Hello,

We sell cleaning equipment from a catalogue to small firms that clean kitchen exhaust ducts. They now send people in with scrapers, or leave the long runs dirty. We want to offer a tracked duct cleaning robot that brushes grease off the duct's floor and washes the rest with a high-pressure nozzle, which the operator aims by camera. We expect to sell 100 a year, and it should cost us no more than €5,000 to make, without control case, tether, hose and washer.

With the nozzle straight ahead and level, it must pass a duct 320 mm wide and 300 mm high, and be no longer than 500 mm, for the access doors. Please keep it under 20 kg. It has to cross seams 8 mm high and travel at 6 m/min or more, dragging 100 N of hose and cable. It should brush at least 220 mm of floor in one pass. Where the duct leaves room, the nozzle should aim 50° to each side, 10° down and 40° up.

The washer delivers 200 bar, and its jet pushes back with 67 N. Our hose screws onto an M14 x 1.5 male thread with a 24° cone (ISO 8434-1). Some customers will fit a nozzle 0.5 kg heavier. Most ducts are plain steel sheet, 1 mm or thicker. A few are austenitic stainless; there we can turn the washer down to 20 N of recoil.

The control case supplies 24 V and 400 W; in normal work the robot should draw no more than 250 W. Its tether ends in a sealed plug whose socket needs a 20 mm panel hole. If the robot dies in a duct, we haul it out backwards with up to 300 N.

Everything gets wet and greasy, so IP66, at 5 to 60 °C. Our customers won't wait for spares: brushes must be a size that any tool shop stocks.

Kind regards

## Design

**Holding on against the jet**

The jet pushes back with 67 N, and hose and tether hold back another 100 N. Driving forwards while washing therefore asks 167 N of the floor. I budget 15 kg, of which about 3 kg rests on the brushes, so the tracks carry some 120 N. That would need a friction of 1.4, on grease. Ballast for a friction of 0.4 would mean over 40 kg, twice the limit. Most ducts are plain steel, so I use magnets.

Four wheels would touch along four short lines. Each magnet would have to pull 80 N there, and one would lift at every seam. Tracks spread the pull. Each is a stainless 06B chain of 52 pitches with a pad on every outer link, rubber pads and magnet shoes in turn. The lower run is 167 mm long and the shoes stand 38 mm apart, so at least four per side are down: 8 x 40 N = 320 N, or about 440 N with the weight. The jet alone then asks a friction of 67/440 = 0.15, and jet and drag together 0.38. With a 1 mm rubber tread on each shoe, the tracks touch the floor only with rubber.

The jet also lifts the nose. The level lance is 242 mm above the floor: 67 N x 0.242 m = 16 N m. The tow eye sits only 36 mm up, so the drag adds just 3.6 N m. The weight gives back about 12 N m, by estimate. That leaves 4 N m per track. Once the chain guide holds the lower run, the foremost shoe takes it at 129 mm or more ahead of the idler: about 31 N of its 40 N, and slightly more with the lance lowered.

The sprockets have 17 teeth and a pitch radius of 25.9 mm, so 167 N asks 2.2 N m per track. A bought 24 V worm gearmotor gives 4.5 N m at 45 rpm, and its worm holds without a brake. Each drive shaft has a bearing on both sides of its sprocket, in the hull and in the side plate. A welded hull won't line up motor and shaft exactly, so an Oldham coupling takes up to 0.8 mm of offset; it is rated 10 N m against a peak of 6 N m.

**Aiming where the robot can't turn**

I could fix the lance and steer with the tracks. But turned by only 10°, the body needs 207 sin 10° + 125 cos 10° + 16.5 = 176 mm on one side, for a guide roller at the front, and 113 sin 10° + 130 cos 10° = 148 mm on the other, for a track's rear end. That is more than a 320 mm duct has. So the lance pans 60° each way, and tilts from 16° down to 44° up.

The lance lies 66 mm above the tilt axis, so the jet asks 67 x 0.066 = 4.4 N m; the tilt gearmotor gives 6 N m. The head's weight pulls the other way, by about 2.5 N m with the heavier nozzle. The jet's line crosses the pan axis and hardly loads that drive. Its motor gives 3.5 N m through 2:1 gears, about 6 N m after losses. A knock against the duct is the worse load, so each axis has a tolerance ring that slips first: at 8 N m on the turret and 13 N m on the tilt shaft.

The pan bearings' middles are 19 mm apart. The jet, 143 mm above the upper one, loads them with 500 to 570 N, which is modest for a 25 mm bore with a static rating of about 4,000 N.

The lance is 14 x 8 mm stainless tube. At 200 bar its thinnest place, the spanner flats, sees 20 x (36 + 16)/(36 − 16) = 52 MPa; annealed 304 yields at about 200 MPa. It is welded through a drum that also carries two lamps and two cameras. A cast head would need patterns; at 100 a year, sawn tube and laser-cut ends serve the cost aim better. For the same reason there are no encoders: the operator sees where the nozzle points, and limit switches end each motion.

**Brushes that stay flat**

A full-width roller brush would leave no gap, but no tool shop stocks one. Cup brushes for angle grinders are everywhere. Two of them, 140 mm apart and 122 mm across the wire, brush 244 mm and miss an 18 mm strip in the middle. They turn against each other, so their side pulls cancel.

On a single pivot 73 mm behind the brushes, a rise of 15 mm would tip the cups by 12°. Two parallel links, 45 mm long, keep them flat while they rise 15 mm over a seam or sink 11 mm with wear.

The brush housings must stay under the lowered lance, so each spindle's two bearings sit side by side, 6 mm between their middles. A 100 N push at the wire tips puts 100 x 51.5/6 = 860 N on the lower one, against a static rating of 1,460 N. The gearmotor must not feel that, so its shaft hangs free in the spindle and drives it through a sliding dog.

Many cups have an M14 thread, which wouldn't pass the spindle's 12 mm bearings. The spindle therefore ends in M10, and two stainless bushes lie in the box, 14 mm long, with M14 x 2 outside and M10 inside. Fixed on the spindles with retaining compound, they take M14 cups in place of the nuts. At the root of its outer thread a bush has a wall of 0.8 mm. Tightening the cup to 8 N m, with thread lock, puts about 60 MPa of shear on it, and the preload of some 2.9 kN adds 110 MPa of tension. Together that is about 150 MPa, still below the yield of stainless steel; the motor gives no more than 0.8 N m.

**Water outside, leads inside**

The hose screws straight onto the lance, so no pressurised water enters the hull and no rotary joint is needed. The hull is a folded 2 mm steel tub with welded ends and a top frame. The deck squeezes a 3 mm foam gasket to 2 mm, set by spacers. Shafts have lip seals, and screws through the walls have O-rings.

With only 120° of pan, leads can twist, so there is no slip ring. They rise through the hollow pan shaft and a five-hole rubber bung. The head's cable then hangs in a free loop 250 mm long beside the turret. One board carries the motor bridges, link and video, and every lead reaches it through a keyed plug.

**Making a hundred**

Flat pieces are laser cut, and folded or welded where needed. Round ones are turned, in aluminium where they are housings and in stainless where they are wet shafts. The only mould is for the rubber pads: 26 per robot, 2,600 a year. Motors, bearings, chain, magnets, nozzle and coupler are bought.

Hull and track frames come first, then track motors and board from above, then the chains. The brush unit hangs on its links. The turret is built onto the deck, which is plugged in and screwed down; the deck lifts 110 mm with its leads connected. After that the tilt motor goes on, from outside. Its three screws are reached through holes in the opposite cheek and the barrel, so it can be changed without opening the hull.

**Against the brief**

- Duct 320 x 300 mm: met, 283 mm wide and 263 mm high with the lance level. Length: met, 440 mm.
- Mass under 20 kg: 15 kg estimated; to be weighed.
- Seams of 8 mm: met for clearance; the hull clears 11 mm and the cups rise 15 mm. Crossing one with the jet on is to be tested, since some shoes leave the steel there.
- Speed: met, 45 x 162 mm = 7.3 m/min.
- 100 N of drag: met by the motors; grip on grease to be tested, and if it stays below 0.38, the shoes need stronger magnets. In stainless ducts it is missed: with 120 N on the tracks, the robot can't pull the full drag. Ballast would break the 20 kg, so I ask the buyer: would shorter runs do there?
- Brushed floor: met with new wire, 244 mm, in two bands with the 18 mm strip between them. Worn by 11 mm, the wire spreads about 107 mm and brushes only 214 mm, so the cups must be changed at 8 mm of wear.
- Aim: met, 60° each side, 16° down, 44° up. Full pan needs a duct about 530 mm wide, and full tilt one about 440 mm high. In the smallest duct the nozzle meets the wall at about 30° and the roof at about 8°.
- Jet of 67 N: missed so far. It depends on the magnets, and nothing holds the chain's lower run up to the hull, so the jet's 16 N m lifts the nose against the weight's 12 N m. The chain guide must hold that run right up to the drive sprocket; how it grips the chain has to be worked out, and grip and nose are then to be tested. At 20 N in stainless, weight alone holds the nose down: 4.8 N m from the jet and 3.6 N m from the drag, against 12 N m. That jet alone asks a friction of 20/120 = 0.17, also to be tested.
- Nozzle 0.5 kg heavier: met, about 2.5 N m of the tilt motor's 6 N m.
- Hose thread: met. 200 bar: met by calculation, 52 MPa in the lance; its brazed ends are to be pressure tested.
- 24 V, 250 W in normal work: not shown yet. The ratings add up to about 10 A or 240 W, and the board's 12 V and 5 V supplies can take 17 W more; to be measured. If it is over 250 W, the controller must keep pan and tilt still while the tracks drive. All drives at their limits would draw 16 A or 384 W, which the supply gives but which lies just above the 15 A fuse's rating, so the controller must also cap the total at 15 A.
- Tether socket: met, its hole is 20.2 mm.
- Hauling out with 300 N: the worms lock the tracks, so a dead robot must slide, and hose and tether take 100 N of the pull. With up to five shoes per side down, and the full weight, that works below a friction of (300 − 100)/(400 + 147) = 0.37. Driving asks up to 0.38, so it is missed. Each track needs a release behind its worm that a pull of over 100 N on the tow eye opens, and that shuts only when the pull ends, since a rolling robot asks far less; it is to be worked out and tested, and may cost room in the hull.
- IP66 and 5 to 60 °C: to be tested.
- Stock brushes: 100 mm cups are common. The spindle takes a plain 16 mm bore or an M10 thread, and an M14 thread with the bushes from the box. The cups must be 36 to 60 mm tall, so local stock is to be checked. With cups taller than 48 mm, the lance must stay above 12° down while the brushes cross a seam.
- €5,000: not costed; bought and made parts must be priced before release. Laser-cut plate, bought drives, a single mould and no encoders serve it.

**Open points**

The model that follows doesn't have these changes yet.
- Chain guide and track release: they must be in before it is released.
- M14 bushes: the two turned parts for the box must be in before it is released.
- Stainless ducts: the buyer must have answered before it is released.
- Current cap of 15 A: it must be in the controller before it is released.
- Cost: all parts must be priced before it is released.

design.py (build123d, millimetres) builds the pieces and their assembly, and ends with product, the parts list, where each made piece names the folder of its shop programs. Its other words: bodies: what moves as one, the first standing still; joins: how the copies of a body hold; joints: a tree, each at 0 in the pose drawn; stops: copies that meet at the end of a range; loops: pins that close a linkage; couples: gears, screws, belts and cables; cables: drawn only; order: each copy with the way it comes from, and how far; show: about six seconds of the product at work; yearly: how many are made in a year; spec: the ratings, loads, sizes and flows of such a product; drives: what moves each axis; tools: tool points with their payload. Part 1 of 5:

FILE: design.py
"""Tracked duct cleaning robot: two wire cup brushes and a pan-tilt lance with a rotary nozzle."""
import math

from build123d import *


# ---------------------------------------------------------------- standard parts
PITCH = {3: 0.5, 4: 0.7, 5: 0.8, 6: 1.0, 8: 1.25, 10: 1.5}  # metric coarse threads
CLEAR = {3: 3.4, 4: 4.5, 5: 5.5, 6: 6.6, 8: 8.5}  # clearance holes
SINK = {3: 6.72, 4: 8.96, 5: 11.2}  # ISO 10642 heads
CAP_HEAD = {3: 5.5, 4: 7, 5: 8.5}  # ISO 4762 heads
BUTTON_HEAD = {3: 5.7, 4: 7.6, 6: 10.5}  # ISO 7380 heads
HEX_KEY = {3: 2.5, 4: 3, 5: 4, 6: 5}
B6000, B6001, B6900, B6901, B6905, B625 = (10, 26, 8), (12, 28, 8), (10, 22, 6), (12, 24, 6), (25, 42, 9), (5, 16, 5)  # bore, outside, width
DRIVE_SEAL, PAN_SEAL, BRUSH_SEAL = (16, 30, 7), (30, 40, 7), (16, 22, 4)  # lip seals
DRIVE_LEAD_IN, PAN_LEAD_IN, BRUSH_LEAD_IN = (14, 3), (27.3, 4), (14, 2)  # the cones that open their lips: small end and length
SEAL_OVER = 0.2  # a seal's rubber case is so much larger than its seat
CLIP_10, CLIP_12, CLIP_15, CLIP_25 = (9.6, 1, 3.3), (11.5, 1, 3.3), (14.3, 1, 3.6), (23.9, 1.2, 4.4)  # DIN 471: groove, thickness, lug
BORE_CLIP_28, BORE_CLIP_ROOM = (29.4, 1.2, 4.8), 3.5  # DIN 472: groove, thickness, lug; length of bore beyond the bearing
WAVE_H, WAVE_T, WAVE_SQUEEZE = 0.75, 0.3, 0.05  # tolerance rings
KEY_W, KEY_L, KEY_SUNK, KEY_HUB = 5, 12, 3, 2.3  # DIN 6885 A 5 x 5 x 12
MOTOR_KEY, SHAFT_KEY, COUPLING_KEY_L = (3, 1.8, 1.4), (4, 2.5, 1.8), 8  # DIN 6885 B: width, depth in the shaft and in the hub; length
CORD, CORD_DEEP, CORD_WIDE = 1.5, 1.2, 2.2  # O-ring cord and its grooves
SCREW_RING, SCREW_RING_SEAT = (4, 1), (6, 0.8)  # O-ring round an M3 screw: bore and cord, its seat's diameter and depth
SUNK_RING, SUNK_RING_Z = (4.5, 1), -1.3  # O-ring in the head of a countersunk sealing screw
GLAND_M, GLAND_PITCH, GLAND_THREAD, GLAND_SHORT_THREAD, GLAND_H, GLAND_BORE = 8, 1, 6, 3.5, 13, 5.6  # M8 x 1 cable glands
SWITCH_M, SWITCH_PITCH, SWITCH_L = 5, 0.5, 18  # M5 x 0.5 inductive limit switch
DOWEL_D, DOWEL_L = 4, 12
EDGE = 0.5  # chamfer on turned edges and bore mouths
SLIP, RING_SLIP = 0.05, 0.015  # clearance off a spigot, and off a shaft that slides into its bearings (g6)
PRESS, SEAT_PRESS, PIN_PRESS, PLASTIC_PRESS = 0.01, 0.005, 0.02, 0.09  # interference of outer rings (M7), inner rings (k5), dowels, and plastics
DOWEL_PRESS_D, DOWEL_SLIP_D = DOWEL_D - PIN_PRESS, DOWEL_D + 0.03
REAM_STOCK, REAM_SHORT = 0.2, 0.7  # the drill is so much smaller than the reamer, and goes so much deeper
SLEEVE_HOLE, SLEEVE_OD, SLEEVE_FLANGE = 5, 5.6, (7.5, 1)  # rubber sleeve, squeezed onto the light strip's lead

# ---------------------------------------------------------------- hull and deck
DECK_L, DECK_W, DECK_T, DECK_R, DECK_TOP = 254, 173, 3, 4, 113
DECK_Z, DECK_HOLE = DECK_TOP - DECK_T, 4.8
DECK_SCREWS = [(x, y) for x in (-95.5, 0, 95.5) for y in (-72, 72)]
GASKET_T, DECK_SPACER = 3, (4.3, 7, 2)  # the spacers under the deck screws set the foam's squeeze to a third
HULL_L, HULL_W, HULL_T, FRONT_T, HULL_BEND = 250, 170, 2, 3, 2
HULL_BOTTOM = 11
FLOOR = HULL_BOTTOM + HULL_T
FRAME_T, OPENING_L, OPENING_W, OPENING_R = 4, 236, 132, 5
FRAME_TOP = DECK_Z - DECK_SPACER[2]
HULL_TOP = FRAME_TOP - FRAME_T
TRIM_T, TRIM_H, TRIM_Z = 1, 5, 107
STRIP_T, STRIP_H, STRIP_R, STRIP_TAIL, LED_PITCH = 5, 10, 7, 68, 16.5
STRIP_Z = TRIM_Z - STRIP_H
SOCKET_D, SOCKET_Z, EYE_Z, EYE_SEAL = 20, 62, 36, (6.7, 11, 1)  # tether socket and tow eye on the rear wall; the eye sits low, so that the hose's drag doesn't lift the nose
BREATHER_AT, STRIP_LEAD_AT = (45, 75), (-50, 99.5)  # y and z on the rear wall
FRONT_GLAND_Y, FRONT_GLAND_Z = 45, 78
BOARD_X, BOARD_L, BOARD_W, BOARD_T, STANDOFF_L = -75, 84, 120, 1.6, 12
BOARD_HOLES = [(x, y) for x in (-37, 37) for y in (-55, 55)]
STUD_FLANGE = 1
BOARD_Z = FLOOR + STUD_FLANGE + STANDOFF_L
PLUGS = {  # keyed sockets on the board
    "supply": (-23, -11), "link": (-23, 11), "strip": (-35, -40), "head": (-35, 30),
    "tilt": (26, 44), "left track": (26, 25), "left brush": (36, 7), "right brush": (36, -7), "right track": (26, -25), "pan": (26, -44),
    "tilt up": (-25, -53), "tilt down": (-12, -53), "pan left": (2, -53), "pan right": (2, 53)}
CORE_D, WIRE_D, LEAD_D, SUPPLY_D, SENSOR_LEAD_D, BRUSH_LEAD_D, HEAD_CABLE_D = 1.4, 1.8, 2.5, 2.8, 3, 3.5, 4.5
PLUG_H, CABLE_BEND, FLEX_BEND = 6, 3.5, 7.5  # bend radii in diameters: at rest, and where a cable flexes all day

# ---------------------------------------------------------------- tracks; y stations count outward from the hull's middle
CHAIN_PITCH, ROLLER_D, CHAIN_INNER, CHAIN_LINK_W, CHAIN_PIN, CHAIN_PIN_L, CHAIN_H, CHAIN_PLATE = 9.525, 6.35, 5.72, 8.53, 3.28, 13.5, 8.26, 1  # 06B-1
LINKS, TEETH, TOOTH_W, SPROCKET_OD = 52, 17, 5.3, 55.4
TAB_TOP, TAB_SPAN, TAB_W = 6.5, 38, 8  # bent tabs on the outer links
PAD_L, RUBBER_W, MAGNET_W, RUBBER_HOLES, MAGNET_HOLES = 40, 15, 13.5, 20, 30
PAD_T, TREAD_T = 6, 1  # pads and shoes bear on the duct alike; each magnet pulls through a thin rubber tread
PAD_PLATE_T, PAD_PLATE_RIM = 1.5, 1  # the rivets clamp a steel plate, which the rubber is moulded on
RIVET_D, RIVET_HOLE, RIVET_POCKET = 3, 3.2, 6  # a rivet drops into its holes, and swells as it is set
RIVET_GRIP = PAD_PLATE_T + CHAIN_PLATE
PITCH_R = CHAIN_PITCH / 2 / math.sin(math.pi / TEETH)
RUN = (LINKS - TEETH) / 2  # pitches between the axles
WHEELBASE = RUN * CHAIN_PITCH
AXLE_Z = PITCH_R + TAB_TOP + PAD_T
DRIVE_X, TRACK_Y = 92, 110
IDLER_X = DRIVE_X - WHEELBASE
WALL_IN, WALL_OUT = HULL_W / 2 - HULL_T, HULL_W / 2
INNER_PLATE_T, SIDE_PLATE_T, SIDE_PLATE_H, SIDE_PLATE_REAR = 4, 6, 51, -77
POST_Y, POST_L, POST_D, PILOT_D, PILOT_L, POST_THREAD = WALL_OUT + INNER_PLATE_T, 35, 9, 7, 2, 9
SIDE_PLATE_Y = POST_Y + POST_L
TRACK_OUT = SIDE_PLATE_Y + SIDE_PLATE_T
PLATE_LIP, SHAFT_FLOAT = 1, 0.5  # the side plate's lip holds its bearing in; end float of the drive shaft
PLATE_BEARING_Y = TRACK_OUT - PLATE_LIP - B6900[2]
POSTS = [(x - DRIVE_X, z) for x in (-36.5, 42) for z in (-12, 12)]  # from the drive axle
WINDOW_X, WINDOW_L, WINDOW_H, TENSION_TRAVEL = 5, 80, 8, 18
GUIDE_REAR, GUIDE_FRONT, GUIDE_H, RAIL_W, RAIL_H, RAIL_RAMP, GUIDE_PLAY = -44.5, 58, 40, 5, 45.2, 8, 0.2
HOUSING_Y, DRIVE_BEARING_Y, DRIVE_SEAL_Y = 72, 74, 82
HOUSING_D, HOUSING_FLATS, SPIGOT_D, HOUSING_THREAD = 56, 44, 34, 7
HOUSING_SCREWS = [(24 * math.cos(math.radians(a)), 24 * math.sin(math.radians(a))) for a in (30, 150, 210, 330)]
HUB_D, HUB_L, IDLER_HUB_D, IDLER_HUB_Y = 30, 12, 36, 101
HUB_Y = TRACK_Y - TOOTH_W / 2 - HUB_L
HUB_BORE, COLLAR_D, COLLAR_Y, DRIVE_KEY_Y = 15, 19, 91, 103  # the sprocket stands between the shaft's collar and a circlip
SPROCKET_CLIP_Y = TRACK_Y + TOOTH_W / 2
IDLER_BEARING_Y = TRACK_Y - B6001[2] / 2
IDLER_END = IDLER_BEARING_Y + B6001[2] + BORE_CLIP_ROOM
AXLE_PIN_D, AXLE_FLATS, AXLE_FLATS_END = 12, 8, POST_Y + 0.3  # the flats key the axle in its slot
AXLE_D, AXLE_Y, AXLE_THREAD, JACK_Y, JACK_L = 16, WALL_OUT + 0.5, 12, 96, 40
GEARBOX_Y, GEARBOX_T, GEARBOX_H, GEARBOX_NOSE, GEARBOX_TAIL, CAN_D, CAN_L = 42, 34, 44, 22, 46, 38, 62  # track gearmotor
GEARBOX_SHAFT, GEARBOX_OUT, GEARBOX_BOSS = 10, 12.5, 16
GEARBOX_SCREWS = [(x, y) for x in (-13, 13) for y in (-13, 13)]
BRACKET_T, BRACKET_W, BRACKET_H, BRACKET_FOOT, BRACKET_STUDS, BRACKET_STUD_Y, STUD_SLOT = 3, 56, 48, 26, 42, 59, 6
BRACKET_BOSS_HOLE = GEARBOX_BOSS + 1
BRACKET_NOTCH_W, BRACKET_NOTCH_L = 28, 14  # clears the coupling when the motor is lifted out
COUPLING_Y, COUPLING_D, COUPLING_HUB, DISC_T, TENON_W, TENON_H, MOTOR_KEY_ANGLE = 45.5, 25, 9, 8, 6, 3.5, 180
SHAFT_Y = COUPLING_Y + COUPLING_HUB + DISC_T
TAG_L = 4  # motor terminals
FLAT, BROACH_OVER = 1, 0.02  # depth of the flats that set screws bear on; a broached bore stands so far off a motor's shaft

# ---------------------------------------------------------------- pan; z stations count from the floor
PAN_X, PAN_POSE, PAN_TRAVEL = -21, -7, 60
MODULE, GEAR_TEETH, PINION_TEETH, BACKLASH, GEAR_T, GEAR_Z = 1.5, 50, 25, 0.12, 6, 60.5
GEAR_HUB_D = 34
PAN_CLUTCH_D, PAN_CLUTCH_BOSS, PAN_CLUTCH_FLANGE, PAN_CLUTCH_SET = 16, 5, (20, 1.5), 2.5  # the pinion sits on a tolerance ring
PAN_CLUTCH_Z = GEAR_Z + GEAR_T + PAN_CLUTCH_BOSS
CENTRES = MODULE * (GEAR_TEETH + PINION_TEETH) / 2
PINION_ANGLE, PAN_MOTOR_ANGLE = 35, 135
PINION_AT = (CENTRES * math.cos(math.radians(PINION_ANGLE)), CENTRES * math.sin(math.radians(PINION_ANGLE)))
PAN_PLATE_T, PAN_PLATE_R, PAN_PLATE_HOLE = 4, 37, 37
PAN_HOUSING_Z, PAN_SHOULDER_Z, PAN_SEAL_TOP, PAN_HOUSING_TOP = 76, 104, 112, 114
PAN_HOUSING_D, PAN_FLANGE_D, PAN_SPIGOT_D, PAN_FLANGE_PCD, PAN_PLATE_PCD, PAN_PLATE_THREAD = 54, 70, 48, 61, 48, 8
PAN_SPACER_L = PAN_SHOULDER_Z - PAN_HOUSING_Z - 2 * B6905[2]
PAN_SHAFT_Z, PAN_BORE, PAN_KEY_Z, TABLE_D, TABLE_T, TABLE_PCD = 57, 16, 67.5, 46, 5, 36
PAN_STOP_R, PAN_SWITCH_ANGLE, PAN_STOP_ANGLE = 31, 65, 77  # behind the shaft the trip screw reaches a switch at 60 degrees; ahead of it the peg meets a stop at 64
PAN_BOX_L, PAN_BOX_W, PAN_BOX_H, PAN_BOX_END, PAN_CAN_D, PAN_CAN_L, PAN_MOTOR_SHAFT, PAN_MOTOR_OUT, PAN_BOSS = 58, 40, 33, 18, 31.5, 52, 8, 15, 13
PAN_MOTOR_SCREWS = [(x, y) for x in (-35, 13) for y in (-15, 15)]
BASE_D, BASE_T, BASE_Z = 92, 10, 115
BASE_TOP, TABLE_TOP = BASE_Z + BASE_T, BASE_Z + TABLE_T
BASE_HOLE, NECK_D, NECK_TOP = 24, 23.6, BASE_TOP - 0.2  # the shaft's neck rises through the base, and is the body of the leads' gland
BUNG_D, BUNG_H, BUNG_RING, BUNG_SQUEEZE = 20, 12, 4.4, 1.5  # the gland plate squeezes the bung by an eighth, onto the leads and the neck's bore
BUNG_Z = BASE_TOP + BUNG_SQUEEZE - BUNG_H
GLAND_PLATE_D, GLAND_PLATE_T, GLAND_PLATE_HOLE, GLAND_DRAIN_W = 46, 3, 15, 4  # water runs off the bung through a slot
GLAND_SCREWS = [(0, TABLE_PCD / 2), (0, -TABLE_PCD / 2)]
PAN_BUSH = (14, 50, 1)  # the shaft's liner: bore, length, flange
PAN_BORE_L = PAN_BUSH[1] + 0.5
BUNG_LEADS = {36: SENSOR_LEAD_D, 108: SENSOR_LEAD_D, 180: HEAD_CABLE_D, 252: WIRE_D, 324: WIRE_D}  # angle of each hole, and its lead
CLIP_W, CLIP_T, CLIP_GRIP, CLIP_REACH, CLIP_WASHER = 10, 1.2, 0.1, 8, (4.3, 9, 0.8)  # nylon P-clips; the screw stands so far from what they hold
CABLE_CLIP_AT, CLIP_SPACER = (-38, 22), (4.3, 8, 12)  # the head's cable is held here, so that the tilt doesn't work it in the bung
CABLE_CLIP_Z = BASE_TOP + CLIP_SPACER[2] + CLIP_T + HEAD_CABLE_D / 2
CABLE_CLIP_SCREW = (CABLE_CLIP_AT[0], CABLE_CLIP_AT[1] - HEAD_CABLE_D / 2 - CLIP_REACH)

# ---------------------------------------------------------------- tilt
TILT_Z, TILT_POSE, TILT_DOWN, TILT_UP = 176, -4, -16, 44  # at the lowest the nozzle clears the lifted brush housings by 12
CHEEK_Y, CHEEK_T, CHEEK_R, CHEEK_LIP_D = 25, 10, 29, 22
CHEEK_H = TILT_Z - BASE_TOP
CHEEK_OUT, CHEEK_SEAT_D = CHEEK_Y + CHEEK_T, B6000[1] - PRESS
CHEEK_SCREW_X, CHEEK_DOWEL_X, CHEEK_THREAD, DOWEL_DEEP, DOWEL_SLOT = 9, 20, 11, 6.5, 1
TILT_STOP_R, STOP_PIN_D, STOP_PIN_L, TRIP_PIN_L, TILT_POCKET_W, TILT_POCKET_DEEP = 19, 6, 20, 16, 7.5, 4  # the stop pin meets its pocket 2 degrees past the range
TRIP_PIN_DROP, TILT_SWITCH_PAST = 8, 5.5  # degrees: the trip pin lies so far below the rear; its edge reaches a switch at the end of the range
LEG_R, LEG_ANGLES, LEG_D, LEG_L = 23, (140, 210, 320), 10, 29.5
LEGS = [(LEG_R * math.cos(math.radians(a)), LEG_R * math.sin(math.radians(a))) for a in LEG_ANGLES]
ACCESS_D, LEG_SCREW_SUNK = 8, 4.5  # with the lance 4 degrees down, the leg screws and their key pass through stop cheek and barrel
LEAD_HOLE_D, LEAD_HOLE_Z, LEAD_BUSH_BORE, LEAD_BUSH_FLANGE = 10, 137, 8, (13, 1)  # the switches' leads pass the stop cheek in a bush
MOTOR_PLUG_D, MOTOR_PLUG_L, MOTOR_PLUG_Z, PLUG_CLIP_THREAD = 8, 30, 136, 8  # the tilt motor is unplugged behind its cheek
PLUG_CLIP_SCREW_Z = MOTOR_PLUG_Z + MOTOR_PLUG_D / 2 + CLIP_REACH
CASE_R, CASE_TOP, COVER_T, CASE_HUB = 30, 55, 1.5, 22  # tilt gearmotor, from the face that its legs stand on
COVER_SCREWS = [(-17, 43), (20, 21.5), (23, -21), (-24, -22)]
WORM_UP, WORM_OUT, TILT_CAN_D, TILT_FLANGE_X, TILT_FLANGE_T, TILT_CAN_L, WORM_L, WORM_BOSS_L = 31, 41, 60, -47, 7, 74, 60, 6
TIE_BOSS_D, TIE_BOSS_H, FLANGE_TAB_W, CAN_CAP_L, CAN_SEAM = 9, 3, 5, 9, 0.5  # the tie bolts' bosses, the tab that keys the can, and the seam of its end cap
TILT_CLUTCH_D, TILT_CLUTCH_BOSS, TILT_CLUTCH_W, TILT_CLUTCH_NOSE, TILT_CLUTCH_SET = 22, 7, 8, (21.4, 1), 3  # the tilt shaft's socket sits on a tolerance ring
TILT_CLUTCH_Y, TILT_MOTOR_OUT = CHEEK_OUT + CASE_HUB - 0.5, 15
SOCKET_OD, SOCKET_L, SOCKET_DEEP, TILT_SHAFT_END = 28, 16, 11, 37.5
TILT_SHAFT_Y = CHEEK_OUT + SOCKET_L  # the socket's mouth, on the right
BARREL_L, BARREL_SET_Y, BARREL_SCREW_X, BARREL_SEAT, BARREL_RELIEF = 40, 13, 9, -7, 10  # its ends stay out of the switches' field
TILT_KEY_L = 36  # DIN 6885 A 3 x 3: it carries the head's torque, and the set screws bear on it
BARREL_SPACER_D, BARREL_PLAY = 14, 0.1  # a spacer on each side places the barrel between the bearings' inner rings
BARREL_SPACER_L = CHEEK_OUT - B6000[2] - BARREL_L / 2 - BARREL_PLAY

# ---------------------------------------------------------------- head; x along the lance and z up, both from the tilt axis
DRUM_D, DRUM_WALL, DRUM_Z, DRUM_REAR, DRUM_FRONT, DRUM_END_T, DRUM_END_ROUND = 61, 4, 49.5, -47, 36, 3, 1
DRUM_X, DRUM_L = DRUM_REAR + DRUM_END_T, DRUM_FRONT - DRUM_REAR - 2 * DRUM_END_T
DRUM_GLAND_X, DRUM_GLAND_ANGLE, DRUM_FLAT, GLAND_SPOT_D, GLAND_SPOT = -35, 55, 0.4, 13, 0.8  # the gland points out to the left, under the lamp
DRUM_WINDOW, DRUM_WINDOW_Z = (26, 20), 34.5  # behind each camera: the leads are laid and plugged through it
TUBE_WALL, TUBE_SET, CAMERA_SET_ANGLE = 3, 8, 65
TUBE_SEAT_L, TUBE_SEAT_STOCK, TUBE_FLOOR = 22, 0.3, 3  # the O-ring's seat is bored after welding
MOUTH_L, MOUTH_RELIEF, MOUTH_PILOT = 9.7, 0.45, (0.3, 9)  # the O-ring passes the set screw's hole untouched; the pilot that fills this relief: height and length
CAMERA_D, CAMERA_L, CAMERA_Z = 38, 28, 30
LAMP_D, LAMP_FLAT, LAMP_ROUND = 33, 0.6, 5
LAMP_L = {1: 68, -1: 58}  # the right tube is shorter, to pass the tilt motor's flange at full tilt
LAMP_SLOT, LAMP_SLOT_X = (12, 6), {1: -26, -1: 22}  # a plug passes it from the drum into each lamp tube
LAMP_Y = DRUM_D / 2 - DRUM_FLAT + LAMP_D / 2 - LAMP_FLAT
LAMP_FRONT = {1: 11, -1: 58}  # the right lamp stands forward, clear of the tilt motor
BEZEL_T, CARTRIDGE_L, CARTRIDGE_BORE, CARTRIDGE_FLOOR, GLASS_D, GLASS_T, GLASS_ROOM, MODULE_L = 4, 20, 22, 7, 28, 2, 0.3, 14
CARTRIDGE_GROOVE, BEZEL_STEP, TUBE_CAP_T, TUBE_CAP_L = 2, 1.5, 2, 15
POD_SOCKET_HOLE, POD_SOCKET = 5, (5.5, 4.5, 5)  # keyed socket in the back of each lamp and camera
LANCE_D, LANCE_BORE, LANCE_Z, LANCE_REAR, LANCE_FRONT = 14, 8, 66, -94, 170
LANCE_FLATS, LANCE_FLATS_AT, LANCE_FLATS_L = 12, 12, 12  # a spanner holds the lance while the hose is tightened
LANCE_SEAT, LANCE_SEAT_L, BRAZE_PLAY = 9, 10, 0.1  # each end is reamed for a nipple's brazed spigot
NIPPLE_L, NIPPLE_SPIGOT, NIPPLE_BORE, NIPPLE_PITCH, NIPPLE_NECK = 14, 9, 5, 1.5, (11.7, 4)  # M14 x 1.5 hose thread; its neck lies below the thread's root
CONE_MOUTH, CONE_BORE, CONE_DEEP, CONE_ANGLE = 10.1, 8, 7, 24  # the hose end's seat, ISO 8434-1 size 8L
NOSE_L, NOSE_RING, NOSE_RING_DEEP = 4.5, 7, 1.7  # the coupler's sealing cone and its O-ring
COUPLER_HEX, COUPLER_HEX_L, COUPLER_L, COUPLER_SLEEVE_D, PLUG_COLLAR, PLUG_THREAD = 19, 15, 37, 24, 5, 13.16  # G1/4 into the nozzle
NOZZLE_RING = (14, 18, 1.5)  # DIN 7603 sealing ring
COUPLER_DEEP = 12  # the cone closes when the nipple is so far in, with 2 to spare before the lance's end
COUPLER_X = LANCE_FRONT + NIPPLE_L - COUPLER_DEEP
NOZZLE_X = COUPLER_X + COUPLER_L + PLUG_COLLAR + 1 + NOZZLE_RING[2]
NOZZLE_HEX, NOZZLE_HEX_L, NOZZLE_D, NOZZLE_WAIST, NOZZLE_TIP_D, NOZZLE_L, NOZZLE_FLUTES, FLUTE_W, JET_CONE = 24, 12, 41, 46, 20, 82, 8, 6, 22

# ---------------------------------------------------------------- brush unit
# Two parallel links under the arm keep the cups flat on the floor; they rise 15 over a seam and sink 11 as the wire wears
HINGE_X, HINGE_Z, LINK_L, LINK_GAP, LINK_W, LINK_T, LINK_PLAY, ARM_STOP_R = 134, 36, 45, 31, 25, 10, 0.3, 15
ARM_DOWN, ARM_UP = -14, 20
BUSH_D, BUSH_FLANGE, PIVOT_D, PIVOT_L, PIVOT_THREAD = 7, 1, 5, 6, 8
LUG_T, LUG_RIM, LUG_NOSE, LUG_NOSE_H, LUG_TAB, LUG_SLOT_W = 4, 8, 22, 12, 14, 5.3
LUG_Y = LINK_W / 2 + LINK_PLAY + BUSH_FLANGE
PIVOTS = [(ahead, up) for ahead in (0, LINK_L) for up in (0, LINK_GAP)]  # from the lower link's rear pivot
ARM_Z, ARM_T, ARM_ROOT_X, ARM_ROOT_W, ARM_NECK_W, ARM_PAD_W, ARM_WINDOW = 89, 5, 134, 70, 38, 36, (144, 185, 20)
BRUSH_X, BRUSH_Y, STUD_Y, STUD_L, STUD_Z = 207, 70, 27, 82, 41.5
# Arm and plate are each clamped between two nuts, which set the plate for cups 36 to 60 tall; with cups over 48, the lance stays above 12 degrees down at a seam
STUD_NUT_H, SETTING_NUT_H = 6.8, 4
PLATE_Z, PLATE_T, PLATE_R, ROLLER_Y, EAR_R = 49, 5, 43, 125, 8
PLATE_NOTCH_W = 48  # the arm's lugs and their screws pass it at every setting
PLATE_TOP = PLATE_Z + PLATE_T
WEIGHT_PINS, WEIGHT_PIN_L = [(30, -25), (30, 25)], 40  # upright pins for clip-on weights
GUIDE_ROLLER_D, GUIDE_ROLLER_T, GUIDE_ROLLER_Z = 33, 7, 55
POT_D, POT_BORE, POT_FLANGE_D, POT_PCD, POT_Z, POT_TOP, LID_T = 45, 37, 68, 58, 45, 118, 3
POT_MOTOR_Z, POT_GLAND_Z, LID_HOLLOW, LID_DEEP = 62, 90, 34, 16.5  # the motor's end and its plug lie in the lid's hollow
CAP_D, CAP_Z, CAP_FLANGE_Z, CAP_BEARING_Z, BEARING_FLOAT = 37, 38, 40, 42.5, 0.2
BRUSH_BEARINGS = (CAP_BEARING_Z, CAP_BEARING_Z + B6901[2])  # the pair takes the brush's thrust and tilting moment
SPINDLE_HEAD_Z = BRUSH_BEARINGS[1] + B6901[2]
CAP_TOP, POT_FLOOR = SPINDLE_HEAD_Z - BEARING_FLOAT, SPINDLE_HEAD_Z + BEARING_FLOAT  # the housing's floor shuts the bearings in
BRUSH_GEAR_D, BRUSH_GEAR_L, BRUSH_CAN_D, BRUSH_CAN_L, BRUSH_BOSS, BRUSH_PCD = 36, 20, 30, 35, 22, 28  # the usual face of a 36 mm gearbox
BRUSH_SHAFT, BRUSH_SHAFT_L, BRUSH_SHAFT_IN, BRUSH_FLAT_L = 8, 12, 10, 10  # the gearbox alone locates its shaft
POT_BOSS_DEEP, POT_HOLE, BRUSH_SOCKET = 2.5, 19, (8, 7, 2)
DOG_D, DOG_T, DOG_SLOT, DOG_PLAY = 18, 3, 12, 0.1  # the dog slides on the motor's shaft and in the spindle's slot, and passes torque alone
SPINDLE_M, SPINDLE_Z, SPINDLE_KEY, SPINDLE_RELIEF = 10, 21.5, 5, (7.7, 2.5)  # M10 x 1.5, as on a 100 mm angle grinder; a hexagon key holds it
SPINDLE_TOP, SPINDLE_COLLAR, SPINDLE_HOLE = POT_MOTOR_Z - POT_BOSS_DEEP, (15, 1), (8.5, 10.5)  # the motor's shaft hangs free in the hole
CUP_D, CUP_TOP, CUP_RIM, WIRE_SPREAD, WIRE_TUFTS = 96, 36, 22, 122, 60
CUP_BORE, CUP_BACK_T, CUP_INNER_D = 16, 2.5, 48  # the plain bore of a 100 mm angle grinder's tools; a threaded cup takes the flange nut's place
SPINDLE_STEP, SEAL_SLEEVE_FLANGE = CUP_TOP + 0.5, (28, 1.5)  # the flange nut clamps cup, sleeve and inner rings against the spindle's collar
CUP_NUT_D, CUP_NUT_T, CUP_NUT_PILOT, CUP_NUT_PINS, CUP_NUT_PIN_D = 30, 5, 2, 22, 4
WIRE_BAND, WIRE_HELD = 14, 5  # the wire is crimped between the outer and the inner cup

SIDES = (1, -1)  # left, right
UP = (Align.CENTER, Align.CENTER, Align.MIN)
DOWN = (Align.CENTER, Align.CENTER, Align.MAX)


# ================================================================ sketches and cutters that several pieces share
def frame(origin, z, x=None):
    """A place whose z axis points along z."""
    return Location(Plane(origin, x or ((0, 1, 0) if z[0] and not z[1] and not z[2] else (1, 0, 0)), z))


def polar(radius, degrees):
    return radius * math.cos(math.radians(degrees)), radius * math.sin(math.radians(degrees))


def bolt_circle(pcd, first=45):
    return [polar(pcd / 2, first + 90 * k) for k in range(4)]


def half_section(start, outside, inside=(), edge=EDGE):
    """Half the section of a turned piece. Each step is (diameter, station where it ends); station start lies at z = 0. Outer corners are chamfered."""
    def run(steps):
        ends = [start] + [to for _, to in steps]
        return [Vector(d / 2, z - start) for k, (d, _) in enumerate(steps) for z in ends[k:k + 2]]

    corners, points = run(outside) + run(inside or [(0, outside[-1][1])])[::-1], []
    for before, at, after in zip(corners[-1:] + corners, corners, corners[1:] + corners[:1]):
        a, b = at - before, after - at
        size = min(edge, 0.4 * a.length, 0.4 * b.length) if at.X > 0 and a.cross(b).Z > 0 else 0
        points += [at - a.normalized() * size, at + b.normalized() * size] if size else [at]
    return outline(*[(p.X, p.Y) for p in points])


def outline(*points):
    """A half section through (radius, z) points."""
    with BuildSketch(Plane.XZ) as section:
        Polygon(*points, align=None)
    return section.sketch


def groove(inner, outer, z, width):
    return outline((inner / 2, z), (outer / 2, z), (outer / 2, z + width), (inner / 2, z + width))


def lead_in(d, small, length, z):
    """What a seal's lead-in takes off a diameter d that begins at z."""
    return outline((small / 2, z), (d / 2 + 1, z), (d / 2 + 1, z + length), (d / 2, z + length))


def drilled(d, depth):
    """A blind hole down from the origin, with the drill's point."""
    with BuildPart() as hole:
        revolve(outline((0, 0), (0, -depth - 0.3 * d), (d / 2, -depth), (d / 2, 0)), Axis.Z)
    return hole.part


def reamer_drill(d):
    return round(d - REAM_STOCK, 1)


def reamed(d, depth):
    """A blind reamed hole down from the origin."""
    with BuildPart() as hole:
        add(drilled(reamer_drill(d), depth + REAM_SHORT))
        Cylinder(d / 2, depth, align=DOWN)
    return hole.part


def tap_drill_depth(m, depth):
    return depth + 2 * PITCH[m]


def tapped(m, depth):
    """A blind tapped hole down from the origin."""
    with BuildPart() as hole:
        add(drilled(m - PITCH[m], tap_drill_depth(m, depth)))
        Cylinder(m / 2, depth, align=DOWN)
    return hole.part


def hexagon(flats, z, height):
    """A hexagon with turned corners."""
    with BuildPart() as nut:
        r, c = flats / math.sqrt(3), 0.05 * flats
        revolve(outline((0, z), (flats / 2, z), (r + 0.01, z + c), (r + 0.01, z + height - c), (flats / 2, z + height), (0, z + height)), Axis.Z)
        with BuildSketch(Plane.XY.offset(z)):
            RegularPolygon(flats / 2 + 0.01, 6, major_radius=False)
        extrude(amount=height, mode=Mode.INTERSECT)
    return nut.part


def hex_socket(flats, top, depth):
    with BuildPart() as socket:
        with BuildSketch(Plane.XY.offset(top)):
            RegularPolygon(flats / 2, 6, major_radius=False)
        extrude(amount=-depth)
    return socket.part


def shaft_keyway(shaft_d, z, length=KEY_L, width=KEY_W, sunk=KEY_SUNK):
    """The closed keyway on a shaft's +x side."""
    with BuildPart() as keyway:
        with BuildSketch(Plane.YZ.offset(shaft_d / 2 - sunk)):
            with Locations((0, z)):
                SlotOverall(length, width, rotation=90)
        extrude(amount=width)
    return keyway.part


def end_keyway(shaft_d, key, z):
    """The keyway of a coupling's key, on +x; it runs out of the shaft's end, which lies at z."""
    width, sunk, _ = key
    with BuildPart() as keyway:
        with BuildSketch(Plane.YZ.offset(shaft_d / 2 - sunk)):
            with Locations((0, z)):
                SlotCenterToCenter(2 * COUPLING_KEY_L, width, rotation=90)
        extrude(amount=width)
    return keyway.part


def shaft_flat(shaft_d, z0, z1):
    """What a flat takes off a shaft's +x side."""
    with BuildPart() as flat:
        with Locations((shaft_d / 2, 0, z0)):
            Box(2 * FLAT, shaft_d, z1 - z0, align=UP)
    return flat.part


def bore_clip_groove(z):
    """Diameter, z and width of the groove behind a 6001 bearing that ends at z."""
    return BORE_CLIP_28[0], z + 0.05, BORE_CLIP_28[1] + 0.1


def radial(radius, z, degrees=0):
    """A place on a cylinder's skin, its z axis pointing outward."""
    return frame((*polar(radius, degrees), z), (*polar(1, degrees), 0), (0, 0, 1))


def clutch_groove(d, boss, width):
    """Diameter, z and width of a tolerance ring's seat."""
    return d - 2 * WAVE_H, boss, width


def flatted_bore(shaft_d):
    """The broached hole for a motor's shaft, with the flat on +x."""
    with BuildSketch() as bore:
        Circle(shaft_d / 2 + BROACH_OVER)
        with Locations((shaft_d / 2 + BROACH_OVER, 0)):
            Rectangle(2 * FLAT, shaft_d, mode=Mode.SUBTRACT)
    return bore.sketch


def clutch_hub(shaft_d, d, boss, width, end, set_screw, set_z):
    """It sits on a motor's flatted shaft, boss first, and carries a tolerance ring; end is the diameter and length of the rim beyond the ring."""
    length = boss + width + end[1]
    seat = clutch_groove(d, boss, width)
    with BuildPart() as hub:
        revolve(half_section(0, [(d - SLIP, boss + width), (end[0], length)], edge=0.3), Axis.Z)
        revolve(groove(seat[0], d, *seat[1:]), Axis.Z, mode=Mode.SUBTRACT)
        extrude(flatted_bore(shaft_d), length, mode=Mode.SUBTRACT)
        with Locations(radial(d / 2, set_z)):
            Hole(set_screw / 2, d / 2)
    return hub.part


def tooth_gap(run_out=1):
    """The gap between two sprocket teeth, on +x (ISO 606); it runs on so far beyond the flanks."""
    seat, flank, spread = 0.505 * ROLLER_D, 0.12 * ROLLER_D * (TEETH + 2), 70 - 45 / TEETH
    centre = Vector(PITCH_R, 0) + Vector(*polar(seat + flank, 180 - spread))
    start, middle, tip = (centre + Vector(*polar(flank, a - spread)) for a in (0, 8, 16))
    with BuildSketch() as gap:
        with BuildLine():
            ThreePointArc(start, middle, tip)
            Polyline(tip, tip + (run_out, run_out), (tip.X + run_out, 0))
            mirror(about=Plane.XZ)
            ThreePointArc(start, (PITCH_R - seat, 0), (start.X, -start.Y))
        make_face()
    return gap.sketch


def sprocket_rim(z, hub_d):
    """The turned rim of a sprocket, its teeth thinned to the tips; z is its middle."""
    tip, root, half = SPROCKET_OD / 2, SPROCKET_OD / 2 - 4, TOOTH_W / 2
    return outline((hub_d / 2, z - half), (root, z - half), (tip, z - half + 1), (tip, z + half - 1), (root, z + half), (hub_d / 2, z + half))


def involute_wheel(teeth):
    """The outline of a 20 degree spur gear with a tooth on +x."""
    pitch, base = MODULE * teeth / 2, MODULE * teeth / 2 * math.cos(math.radians(20))
    root, tip = pitch - 1.25 * MODULE, pitch + MODULE

    def half_tooth(r):
        roll = math.acos(min(base / r, 1))
        return math.degrees((math.pi * MODULE - 2 * BACKLASH) / 4 / pitch + math.tan(math.radians(20)) - math.radians(20) - math.tan(roll) + roll)

    with BuildSketch() as wheel:
        with BuildLine():
            for k in range(teeth):
                at = 360 * k / teeth
                rising, falling = ([polar(r, at + way * half_tooth(r)) for r in (root, pitch, tip)] for way in (-1, 1))
                ThreePointArc(*rising)
                ThreePointArc(rising[2], polar(tip, at), falling[2])
                ThreePointArc(*falling[::-1])
                ThreePointArc(falling[0], polar(root, at + 180 / teeth), polar(root, at + 360 / teeth - half_tooth(root)))
        make_face()
    return wheel.sketch


# ================================================================ hull
def side_wall_holes():
    """(x, z, diameter) of the holes in each side of the hull."""
    holes = [((0, 0), SPIGOT_D + 0.2)] + [(p, CLEAR[3]) for p in HOUSING_SCREWS] + [(p, CLEAR[4]) for p in POSTS]
    return [(DRIVE_X + x, AXLE_Z + z, d) for (x, z), d in holes]


def make_hull_tub():
    height = HULL_TOP - HULL_BOTTOM
    with BuildPart() as tub:
        for inset, mode in ((0, Mode.ADD), (HULL_T, Mode.SUBTRACT)):
            with BuildSketch(Plane.YZ) as section:
                with Locations((0, inset)):
                    Rectangle(HULL_W - 2 * inset, height - inset, align=(Align.CENTER, Align.MIN))
                fillet(section.vertices().group_by(Axis.Y)[0], HULL_BEND + HULL_T - inset)
            extrude(amount=HULL_L / 2, both=True, mode=mode)
        with BuildSketch(Plane.XZ):
            for x, z, d in side_wall_holes():
                with Locations((x, z - HULL_BOTTOM)):
                    Circle(d / 2)
        extrude(amount=HULL_W, both=True, mode=Mode.SUBTRACT)
    return tub.part


def end_wall(holes):
    """An end wall that fits into the tub; holes are (y, z, diameter)."""
    with BuildSketch() as wall:
        Rectangle(2 * WALL_IN, HULL_TOP - FLOOR, align=(Align.CENTER, Align.MIN))
        fillet(wall.vertices().group_by(Axis.Y)[0], HULL_BEND)
        for y, z, d in holes:
            with Locations((y, z - FLOOR)):
                Circle(d / 2, mode=Mode.SUBTRACT)
    return wall.sketch


def make_front_wall():
    with BuildPart() as wall:
        extrude(end_wall([(side * FRONT_GLAND_Y, FRONT_GLAND_Z, GLAND_M + 0.2) for side in SIDES]), FRONT_T)
        with Locations(*[(side * (LUG_Y + LUG_T / 2), HINGE_Z + LINK_GAP / 2 - FLOOR) for side in SIDES]):
            Box(LUG_T + 0.2, LUG_TAB + 0.2, FRONT_T, align=UP, mode=Mode.SUBTRACT)  # slots for the lugs' tabs
    return wall.part


def make_rear_wall():
    with BuildPart() as wall:
        extrude(end_wall([(0, SOCKET_Z, SOCKET_D + 0.2), (0, EYE_Z, CLEAR[6]), (*BREATHER_AT, GLAND_M + 0.2), (*STRIP_LEAD_AT, SLEEVE_HOLE)]), HULL_T)
    return wall.part


def hull_rim(hole_d):
    with BuildSketch() as rim:
        RectangleRounded(HULL_L, HULL_W, 1)
        RectangleRounded(OPENING_L, OPENING_W, OPENING_R, mode=Mode.SUBTRACT)
        with Locations(*DECK_SCREWS):
            Circle(hole_d / 2, mode=Mode.SUBTRACT)
    return rim.sketch


def make_top_frame():
    with BuildPart() as top:
        extrude(hull_rim(4), FRAME_T)
    return top.part


def make_deck_gasket():
    with BuildPart() as gasket:
        extrude(hull_rim(DECK_SPACER[1] + 0.2), GASKET_T)
    return gasket.part


def deck_holes():
    return DECK_SCREWS + [(PAN_X + x, y) for x, y in bolt_circle(PAN_FLANGE_PCD)]


def make_deck():
    with BuildPart() as deck:
        with BuildSketch():
            RectangleRounded(DECK_L, DECK_W, DECK_R)
            with Locations((PAN_X, 0)):
                Circle(PAN_SPIGOT_D / 2 + 0.1, mode=Mode.SUBTRACT)
        extrude(amount=DECK_T)
        with Locations(*[(x, y, DECK_T) for x, y in deck_holes()]):
            CounterSinkHole(DECK_HOLE / 2, SINK[4] / 2, counter_sink_angle=90)
    return deck.part


def make_hinge_lug():
    """Its origin is the lower link's pivot."""
    wall, top = HULL_L / 2 - HINGE_X, LINK_GAP + LUG_RIM
    play = math.degrees((LUG_SLOT_W - PIVOT_D) / 2 / ARM_STOP_R)
    with BuildPart() as lug:
        with BuildSketch() as flat:
            Polygon((wall, -LUG_NOSE_H), (LUG_NOSE, -LUG_NOSE_H), (LUG_NOSE, LUG_NOSE_H), (LUG_RIM, top), (wall, top), align=None)
            fillet([v for v in flat.vertices() if v.X > 0], 6)
            with Locations((wall, LINK_GAP / 2)):
                Rectangle(FRONT_T, LUG_TAB, align=(Align.MAX, Align.CENTER))
            with Locations(*PIVOTS[:2]):
                Circle(BUSH_D / 2, mode=Mode.SUBTRACT)
            with BuildLine(mode=Mode.PRIVATE) as swing:
                CenterArc((0, 0), ARM_STOP_R, ARM_DOWN + play, ARM_UP - ARM_DOWN - 2 * play)
            SlotArc(swing.edge(), LUG_SLOT_W, mode=Mode.SUBTRACT)  # its ends stop the link
        extrude(amount=LUG_T)
    return lug.part


def bracket_slots():
    """Open slots: the motor slides into its coupling."""
    with BuildSketch() as slots:
        with Locations(*[(side * BRACKET_STUDS / 2, BRACKET_FOOT) for side in SIDES]):
            SlotCenterToCenter(2 * (GEARBOX_Y + BRACKET_FOOT - BRACKET_STUD_Y), STUD_SLOT, rotation=90)
        with Locations((0, BRACKET_FOOT)):
            RectangleRounded(BRACKET_NOTCH_W, 2 * BRACKET_NOTCH_L, 3)
    return slots.sketch


def make_motor_bracket():
    """Its origin lies on the floor, in the face that the gearbox sits on; the foot points along +y."""
    axle = AXLE_Z - FLOOR
    with BuildPart() as bracket:
        for inset, mode in ((0, Mode.ADD), (BRACKET_T, Mode.SUBTRACT)):
            with BuildSketch(Plane.YZ) as section:
                with Locations((inset, inset)):
                    Rectangle(BRACKET_FOOT - inset, BRACKET_H - inset, align=Align.MIN)
                fillet(section.vertices().sort_by_distance((0, 0, 0))[0], 2 * BRACKET_T - inset)
            extrude(amount=BRACKET_W / 2, both=True, mode=mode)
        with BuildSketch(Plane.XZ):
            with Locations((0, axle)):
                Circle(BRACKET_BOSS_HOLE / 2)
                with Locations(*GEARBOX_SCREWS):
                    Circle(CLEAR[4] / 2)
        extrude(amount=-BRACKET_T, mode=Mode.SUBTRACT)
        extrude(bracket_slots(), BRACKET_T, mode=Mode.SUBTRACT)
    return bracket.part


def make_control_board():
    with BuildPart() as board:
        with BuildSketch():
            Rectangle(BOARD_L, BOARD_W)
            with Locations(*BOARD_HOLES):
                Circle(1.6, mode=Mode.SUBTRACT)
        extrude(amount=BOARD_T)
    return board.part


# ================================================================ tracks
def make_drive_housing():
    face = WALL_IN - HOUSING_Y
    with BuildPart() as housing:
        revolve(half_section(HOUSING_Y, [(HOUSING_D, WALL_IN), (SPIGOT_D, POST_Y)], [(B6001[1] - 4, DRIVE_BEARING_Y), (B6001[1] - PRESS, DRIVE_SEAL_Y), (DRIVE_SEAL[1], POST_Y)]), Axis.Z)
        Box(HOUSING_D + 1, HOUSING_FLATS, POST_Y - HOUSING_Y, align=UP, mode=Mode.INTERSECT)
        revolve(groove(SPIGOT_D, SPIGOT_D + 2 * CORD_WIDE, face - CORD_DEEP, CORD_DEEP), Axis.Z, mode=Mode.SUBTRACT)
        with Locations(*[(x, y, face) for x, y in HOUSING_SCREWS]):
            add(tapped(3, HOUSING_THREAD), mode=Mode.SUBTRACT)
            Cylinder(SCREW_RING_SEAT[0] / 2, SCREW_RING_SEAT[1], align=DOWN, mode=Mode.SUBTRACT)  # each screw's hole in the hull has its own O-ring
    return housing.part


DRIVE_CLIP_GROOVE = (CLIP_12[0], DRIVE_BEARING_Y - SHAFT_Y - CLIP_12[1] - 0.1, CLIP_12[1] + 0.1)  # diameter, z, width
SPROCKET_CLIP_GROOVE = (CLIP_15[0], SPROCKET_CLIP_Y - SHAFT_Y, CLIP_15[1] + 0.1)
CENTRE_HOLE = (4, 3)


def make_drive_shaft():
    with BuildPart() as shaft:
        revolve(half_section(SHAFT_Y, [(B6001[0] + SEAT_PRESS, DRIVE_SEAL_Y), (DRIVE_SEAL[0], COLLAR_Y), (COLLAR_D, HUB_Y), (HUB_BORE, PLATE_BEARING_Y - 2),
                                       (B6900[0] + 3, PLATE_BEARING_Y - SHAFT_FLOAT), (B6900[0] + SEAT_PRESS, TRACK_OUT)]), Axis.Z)
        revolve(lead_in(DRIVE_SEAL[0], *DRIVE_LEAD_IN, DRIVE_SEAL_Y - SHAFT_Y), Axis.Z, mode=Mode.SUBTRACT)
        for d, z, width in (DRIVE_CLIP_GROOVE, SPROCKET_CLIP_GROOVE):
            revolve(groove(d, COLLAR_D, z, width), Axis.Z, mode=Mode.SUBTRACT)
        add([end_keyway(B6001[0], SHAFT_KEY, 0), shaft_keyway(HUB_BORE, DRIVE_KEY_Y - SHAFT_Y)], mode=Mode.SUBTRACT)
        with Locations((0, 0, TRACK_OUT - SHAFT_Y)):
            add(drilled(*CENTRE_HOLE), mode=Mode.SUBTRACT)
    return shaft.part


def make_drive_sprocket():
    length = HUB_L + TOOTH_W
    with BuildPart() as sprocket:
        revolve(half_section(0, [(HUB_D, HUB_L), (HUB_D + 4, length)], [(HUB_BORE, length)]), Axis.Z)
        revolve(sprocket_rim(TRACK_Y - HUB_Y, HUB_D), Axis.Z)
        with BuildSketch(Plane.XY.offset(HUB_L)):
            with PolarLocations(0, TEETH, 180):
                add(tooth_gap())
        extrude(amount=TOOTH_W, mode=Mode.SUBTRACT)
        Box(HUB_BORE / 2 + KEY_HUB, KEY_W, length, align=(Align.MIN, Align.CENTER, Align.MIN), mode=Mode.SUBTRACT)
        with Locations(radial(HUB_D / 2, DRIVE_KEY_Y - HUB_Y)):
            Hole(2, HUB_D / 2)  # M4 set screw on the key
    return sprocket.part


IDLER_CLIP_GROOVE = bore_clip_groove(IDLER_BEARING_Y + B6001[2] - IDLER_HUB_Y)


def make_idler_sprocket():
    with BuildPart() as sprocket:
        revolve(half_section(IDLER_HUB_Y, [(IDLER_HUB_D, IDLER_END)], [(B6001[1] - 4, IDLER_BEARING_Y), (B6001[1] - PRESS, IDLER_END)]), Axis.Z)
        revolve(groove(B6001[0], *IDLER_CLIP_GROOVE), Axis.Z, mode=Mode.SUBTRACT)
        revolve(sprocket_rim(TRACK_Y - IDLER_HUB_Y, IDLER_HUB_D), Axis.Z)
        with BuildSketch():
            with PolarLocations(0, TEETH):
                add(tooth_gap())
        extrude(amount=IDLER_END - IDLER_HUB_Y, mode=Mode.SUBTRACT)
    return sprocket.part


AXLE_END = SIDE_PLATE_Y - 0.5


def make_idler_axle():
    with BuildPart() as axle:
        revolve(half_section(AXLE_Y, [(AXLE_PIN_D, AXLE_FLATS_END), (AXLE_D, IDLER_BEARING_Y), (B6001[0], AXLE_END)]), Axis.Z)
        with GridLocations(0, AXLE_FLATS + AXLE_D, 1, 2):
            Box(AXLE_D, AXLE_D, AXLE_FLATS_END - AXLE_Y, align=UP, mode=Mode.SUBTRACT)
        with Locations((0, 0, AXLE_END - AXLE_Y)):
            add(tapped(6, AXLE_THREAD), mode=Mode.SUBTRACT)
        with Locations(radial(AXLE_D / 2, JACK_Y - AXLE_Y)):
            Hole(3)  # M6 for the tension screw
    return axle.part


def make_idler_spacer():
    with BuildPart() as spacer:
        revolve(half_section(IDLER_BEARING_Y + B6001[2], [(AXLE_D, SIDE_PLATE_Y)], [(B6001[0] + 0.2, SIDE_PLATE_Y)], 0.3), Axis.Z)
    return spacer.part


def make_inner_plate():
    """Its origin is the drive axle."""
    rear, front = -WHEELBASE - TENSION_TRAVEL / 2 - 16, HOUSING_D / 2 + 1
    with BuildPart() as plate:
        with BuildSketch():
            with Locations(((rear + front) / 2, 0)):
                RectangleRounded(front - rear, SIDE_PLATE_H - 3, 10)
            Circle(SPIGOT_D / 2 + 0.1, mode=Mode.SUBTRACT)
            with Locations(*HOUSING_SCREWS):
                Circle(CLEAR[3] / 2, mode=Mode.SUBTRACT)
            with Locations(*POSTS):
                Circle(PILOT_D / 2, mode=Mode.SUBTRACT)
            with Locations((-WHEELBASE, 0)):
                SlotCenterToCenter(TENSION_TRAVEL + AXLE_FLATS, AXLE_FLATS + 0.3, mode=Mode.SUBTRACT)
        extrude(amount=INNER_PLATE_T)
    return plate.part

PILOT_POCKET, PLATE_SEAT_D = PILOT_L + 0.3, B6900[1] - PRESS


def make_side_plate():
    """Its origin is the drive axle."""
    span = DRIVE_X - SIDE_PLATE_REAR
    with BuildPart() as plate:
        with BuildSketch():
            with Locations((-span / 2, 0)):
                SlotCenterToCenter(span, SIDE_PLATE_H)
            Circle(B6900[1] / 2 - PLATE_LIP, mode=Mode.SUBTRACT)
            with Locations((WINDOW_X - DRIVE_X, 0)):
                SlotOverall(WINDOW_L, WINDOW_H, mode=Mode.SUBTRACT)
            with Locations((-WHEELBASE, 0)):
                SlotCenterToCenter(TENSION_TRAVEL, CLEAR[6], mode=Mode.SUBTRACT)
        extrude(amount=SIDE_PLATE_T)
        Cylinder(PLATE_SEAT_D / 2, SIDE_PLATE_T - PLATE_LIP, align=UP, mode=Mode.SUBTRACT)
        Cone(PLATE_SEAT_D / 2 + 0.3, PLATE_SEAT_D / 2, 0.3, align=UP, mode=Mode.SUBTRACT)
        with Locations(*POSTS):
            Cylinder(PILOT_D / 2, PILOT_POCKET, align=UP, mode=Mode.SUBTRACT)
            with Locations((0, 0, SIDE_PLATE_T)):
                CounterSinkHole(CLEAR[4] / 2, SINK[4] / 2, counter_sink_angle=90)
    return plate.part


def make_track_post():
    length = POST_L + 2 * PILOT_L
    with BuildPart() as post:
        revolve(half_section(0, [(PILOT_D - 0.1, PILOT_L), (POST_D, PILOT_L + POST_L), (PILOT_D - 0.1, length)], edge=0.3), Axis.Z)
        with Locations((0, 0, length), frame((0, 0, 0), (0, 0, -1))):
            add(tapped(4, POST_THREAD), mode=Mode.SUBTRACT)
    return post.part


GUIDE_W, GUIDE_HOLE = POST_L - 2 * GUIDE_PLAY, POST_D + 0.3
RAIL_Z = TRACK_Y - RAIL_W / 2 - POST_Y - GUIDE_PLAY


def guide_rail_outline():
    rear, front = GUIDE_REAR - DRIVE_X, GUIDE_FRONT - DRIVE_X
    upper = [(front, GUIDE_H / 2), (front - RAIL_RAMP, RAIL_H / 2), (rear + RAIL_RAMP, RAIL_H / 2), (rear, GUIDE_H / 2)]
    return upper + [(x, -y) for x, y in upper[::-1]]


def make_chain_guide():
    """Its origin is the drive axle; the chain's rollers run on the two rails."""
    with BuildPart() as guide:
        with Locations(((GUIDE_REAR + GUIDE_FRONT) / 2 - DRIVE_X, 0)):
            Box(GUIDE_FRONT - GUIDE_REAR, GUIDE_H, GUIDE_W, align=UP)
        with BuildSketch(Plane.XY.offset(RAIL_Z)):
            Polygon(*guide_rail_outline(), align=None)
        extrude(amount=RAIL_W)
        with Locations(*POSTS):
            Hole(GUIDE_HOLE / 2)
    return guide.part


def track_pad(width, thick, holes, corner):
    with BuildPart() as pad:
        with BuildSketch():
            RectangleRounded(width, PAD_L, corner)
        extrude(amount=thick)
        chamfer(pad.faces().sort_by(Axis.Z)[-1].edges(), 0.5)
        with Locations((0, -holes / 2, thick), (0, holes / 2, thick)):
            CounterBoreHole(RIVET_HOLE / 2, RIVET_POCKET / 2, thick - PAD_PLATE_T)
    return pad.part


def make_pad_plate():
    with BuildPart() as plate:
        with BuildSketch():
            RectangleRounded(RUBBER_W - 2 * PAD_PLATE_RIM, PAD_L - 2 * PAD_PLATE_RIM, 1.5)
            with GridLocations(0, RUBBER_HOLES, 1, 2):
                Circle(RIVET_HOLE / 2, mode=Mode.SUBTRACT)
        extrude(amount=PAD_PLATE_T)
    return plate.part


def make_rubber_pad():
    with BuildPart() as pad:
        add(track_pad(RUBBER_W, PAD_T, RUBBER_HOLES, 1.5))
        add(make_pad_plate(), mode=Mode.SUBTRACT)
    return pad.part


# ================================================================ pan
def make_pan_housing():
    face = DECK_Z - PAN_HOUSING_Z
    with BuildPart() as housing:
        revolve(half_section(PAN_HOUSING_Z, [(PAN_HOUSING_D, PAN_SHOULDER_Z), (PAN_FLANGE_D, DECK_Z), (PAN_SPIGOT_D, PAN_HOUSING_TOP)],
                             [(B6905[1] - PRESS, PAN_SHOULDER_Z), (PAN_SEAL[1], PAN_SEAL_TOP), (PAN_SEAL[0] + 2, PAN_HOUSING_TOP)], 0.3), Axis.Z)
        revolve(groove(PAN_SPIGOT_D, PAN_SPIGOT_D + 2 * CORD_WIDE, face - CORD_DEEP, CORD_DEEP), Axis.Z, mode=Mode.SUBTRACT)
        with Locations(*bolt_circle(PAN_FLANGE_PCD)):
            Hole(2)
        with Locations(*[frame((x, y, 0), (0, 0, -1)) for x, y in bolt_circle(PAN_PLATE_PCD, 0)]):
            add(tapped(3, PAN_PLATE_THREAD), mode=Mode.SUBTRACT)
    return housing.part


def make_bearing_spacer():
    with BuildPart() as spacer:
        revolve(half_section(0, [(B6905[1] - 0.2, PAN_SPACER_L)], [(PAN_PLATE_HOLE, PAN_SPACER_L)], 0.3), Axis.Z)
    return spacer.part


PAN_CLIP_GROOVE = (CLIP_25[0], GEAR_Z - PAN_SHAFT_Z - CLIP_25[1] - 0.1, CLIP_25[1] + 0.1)
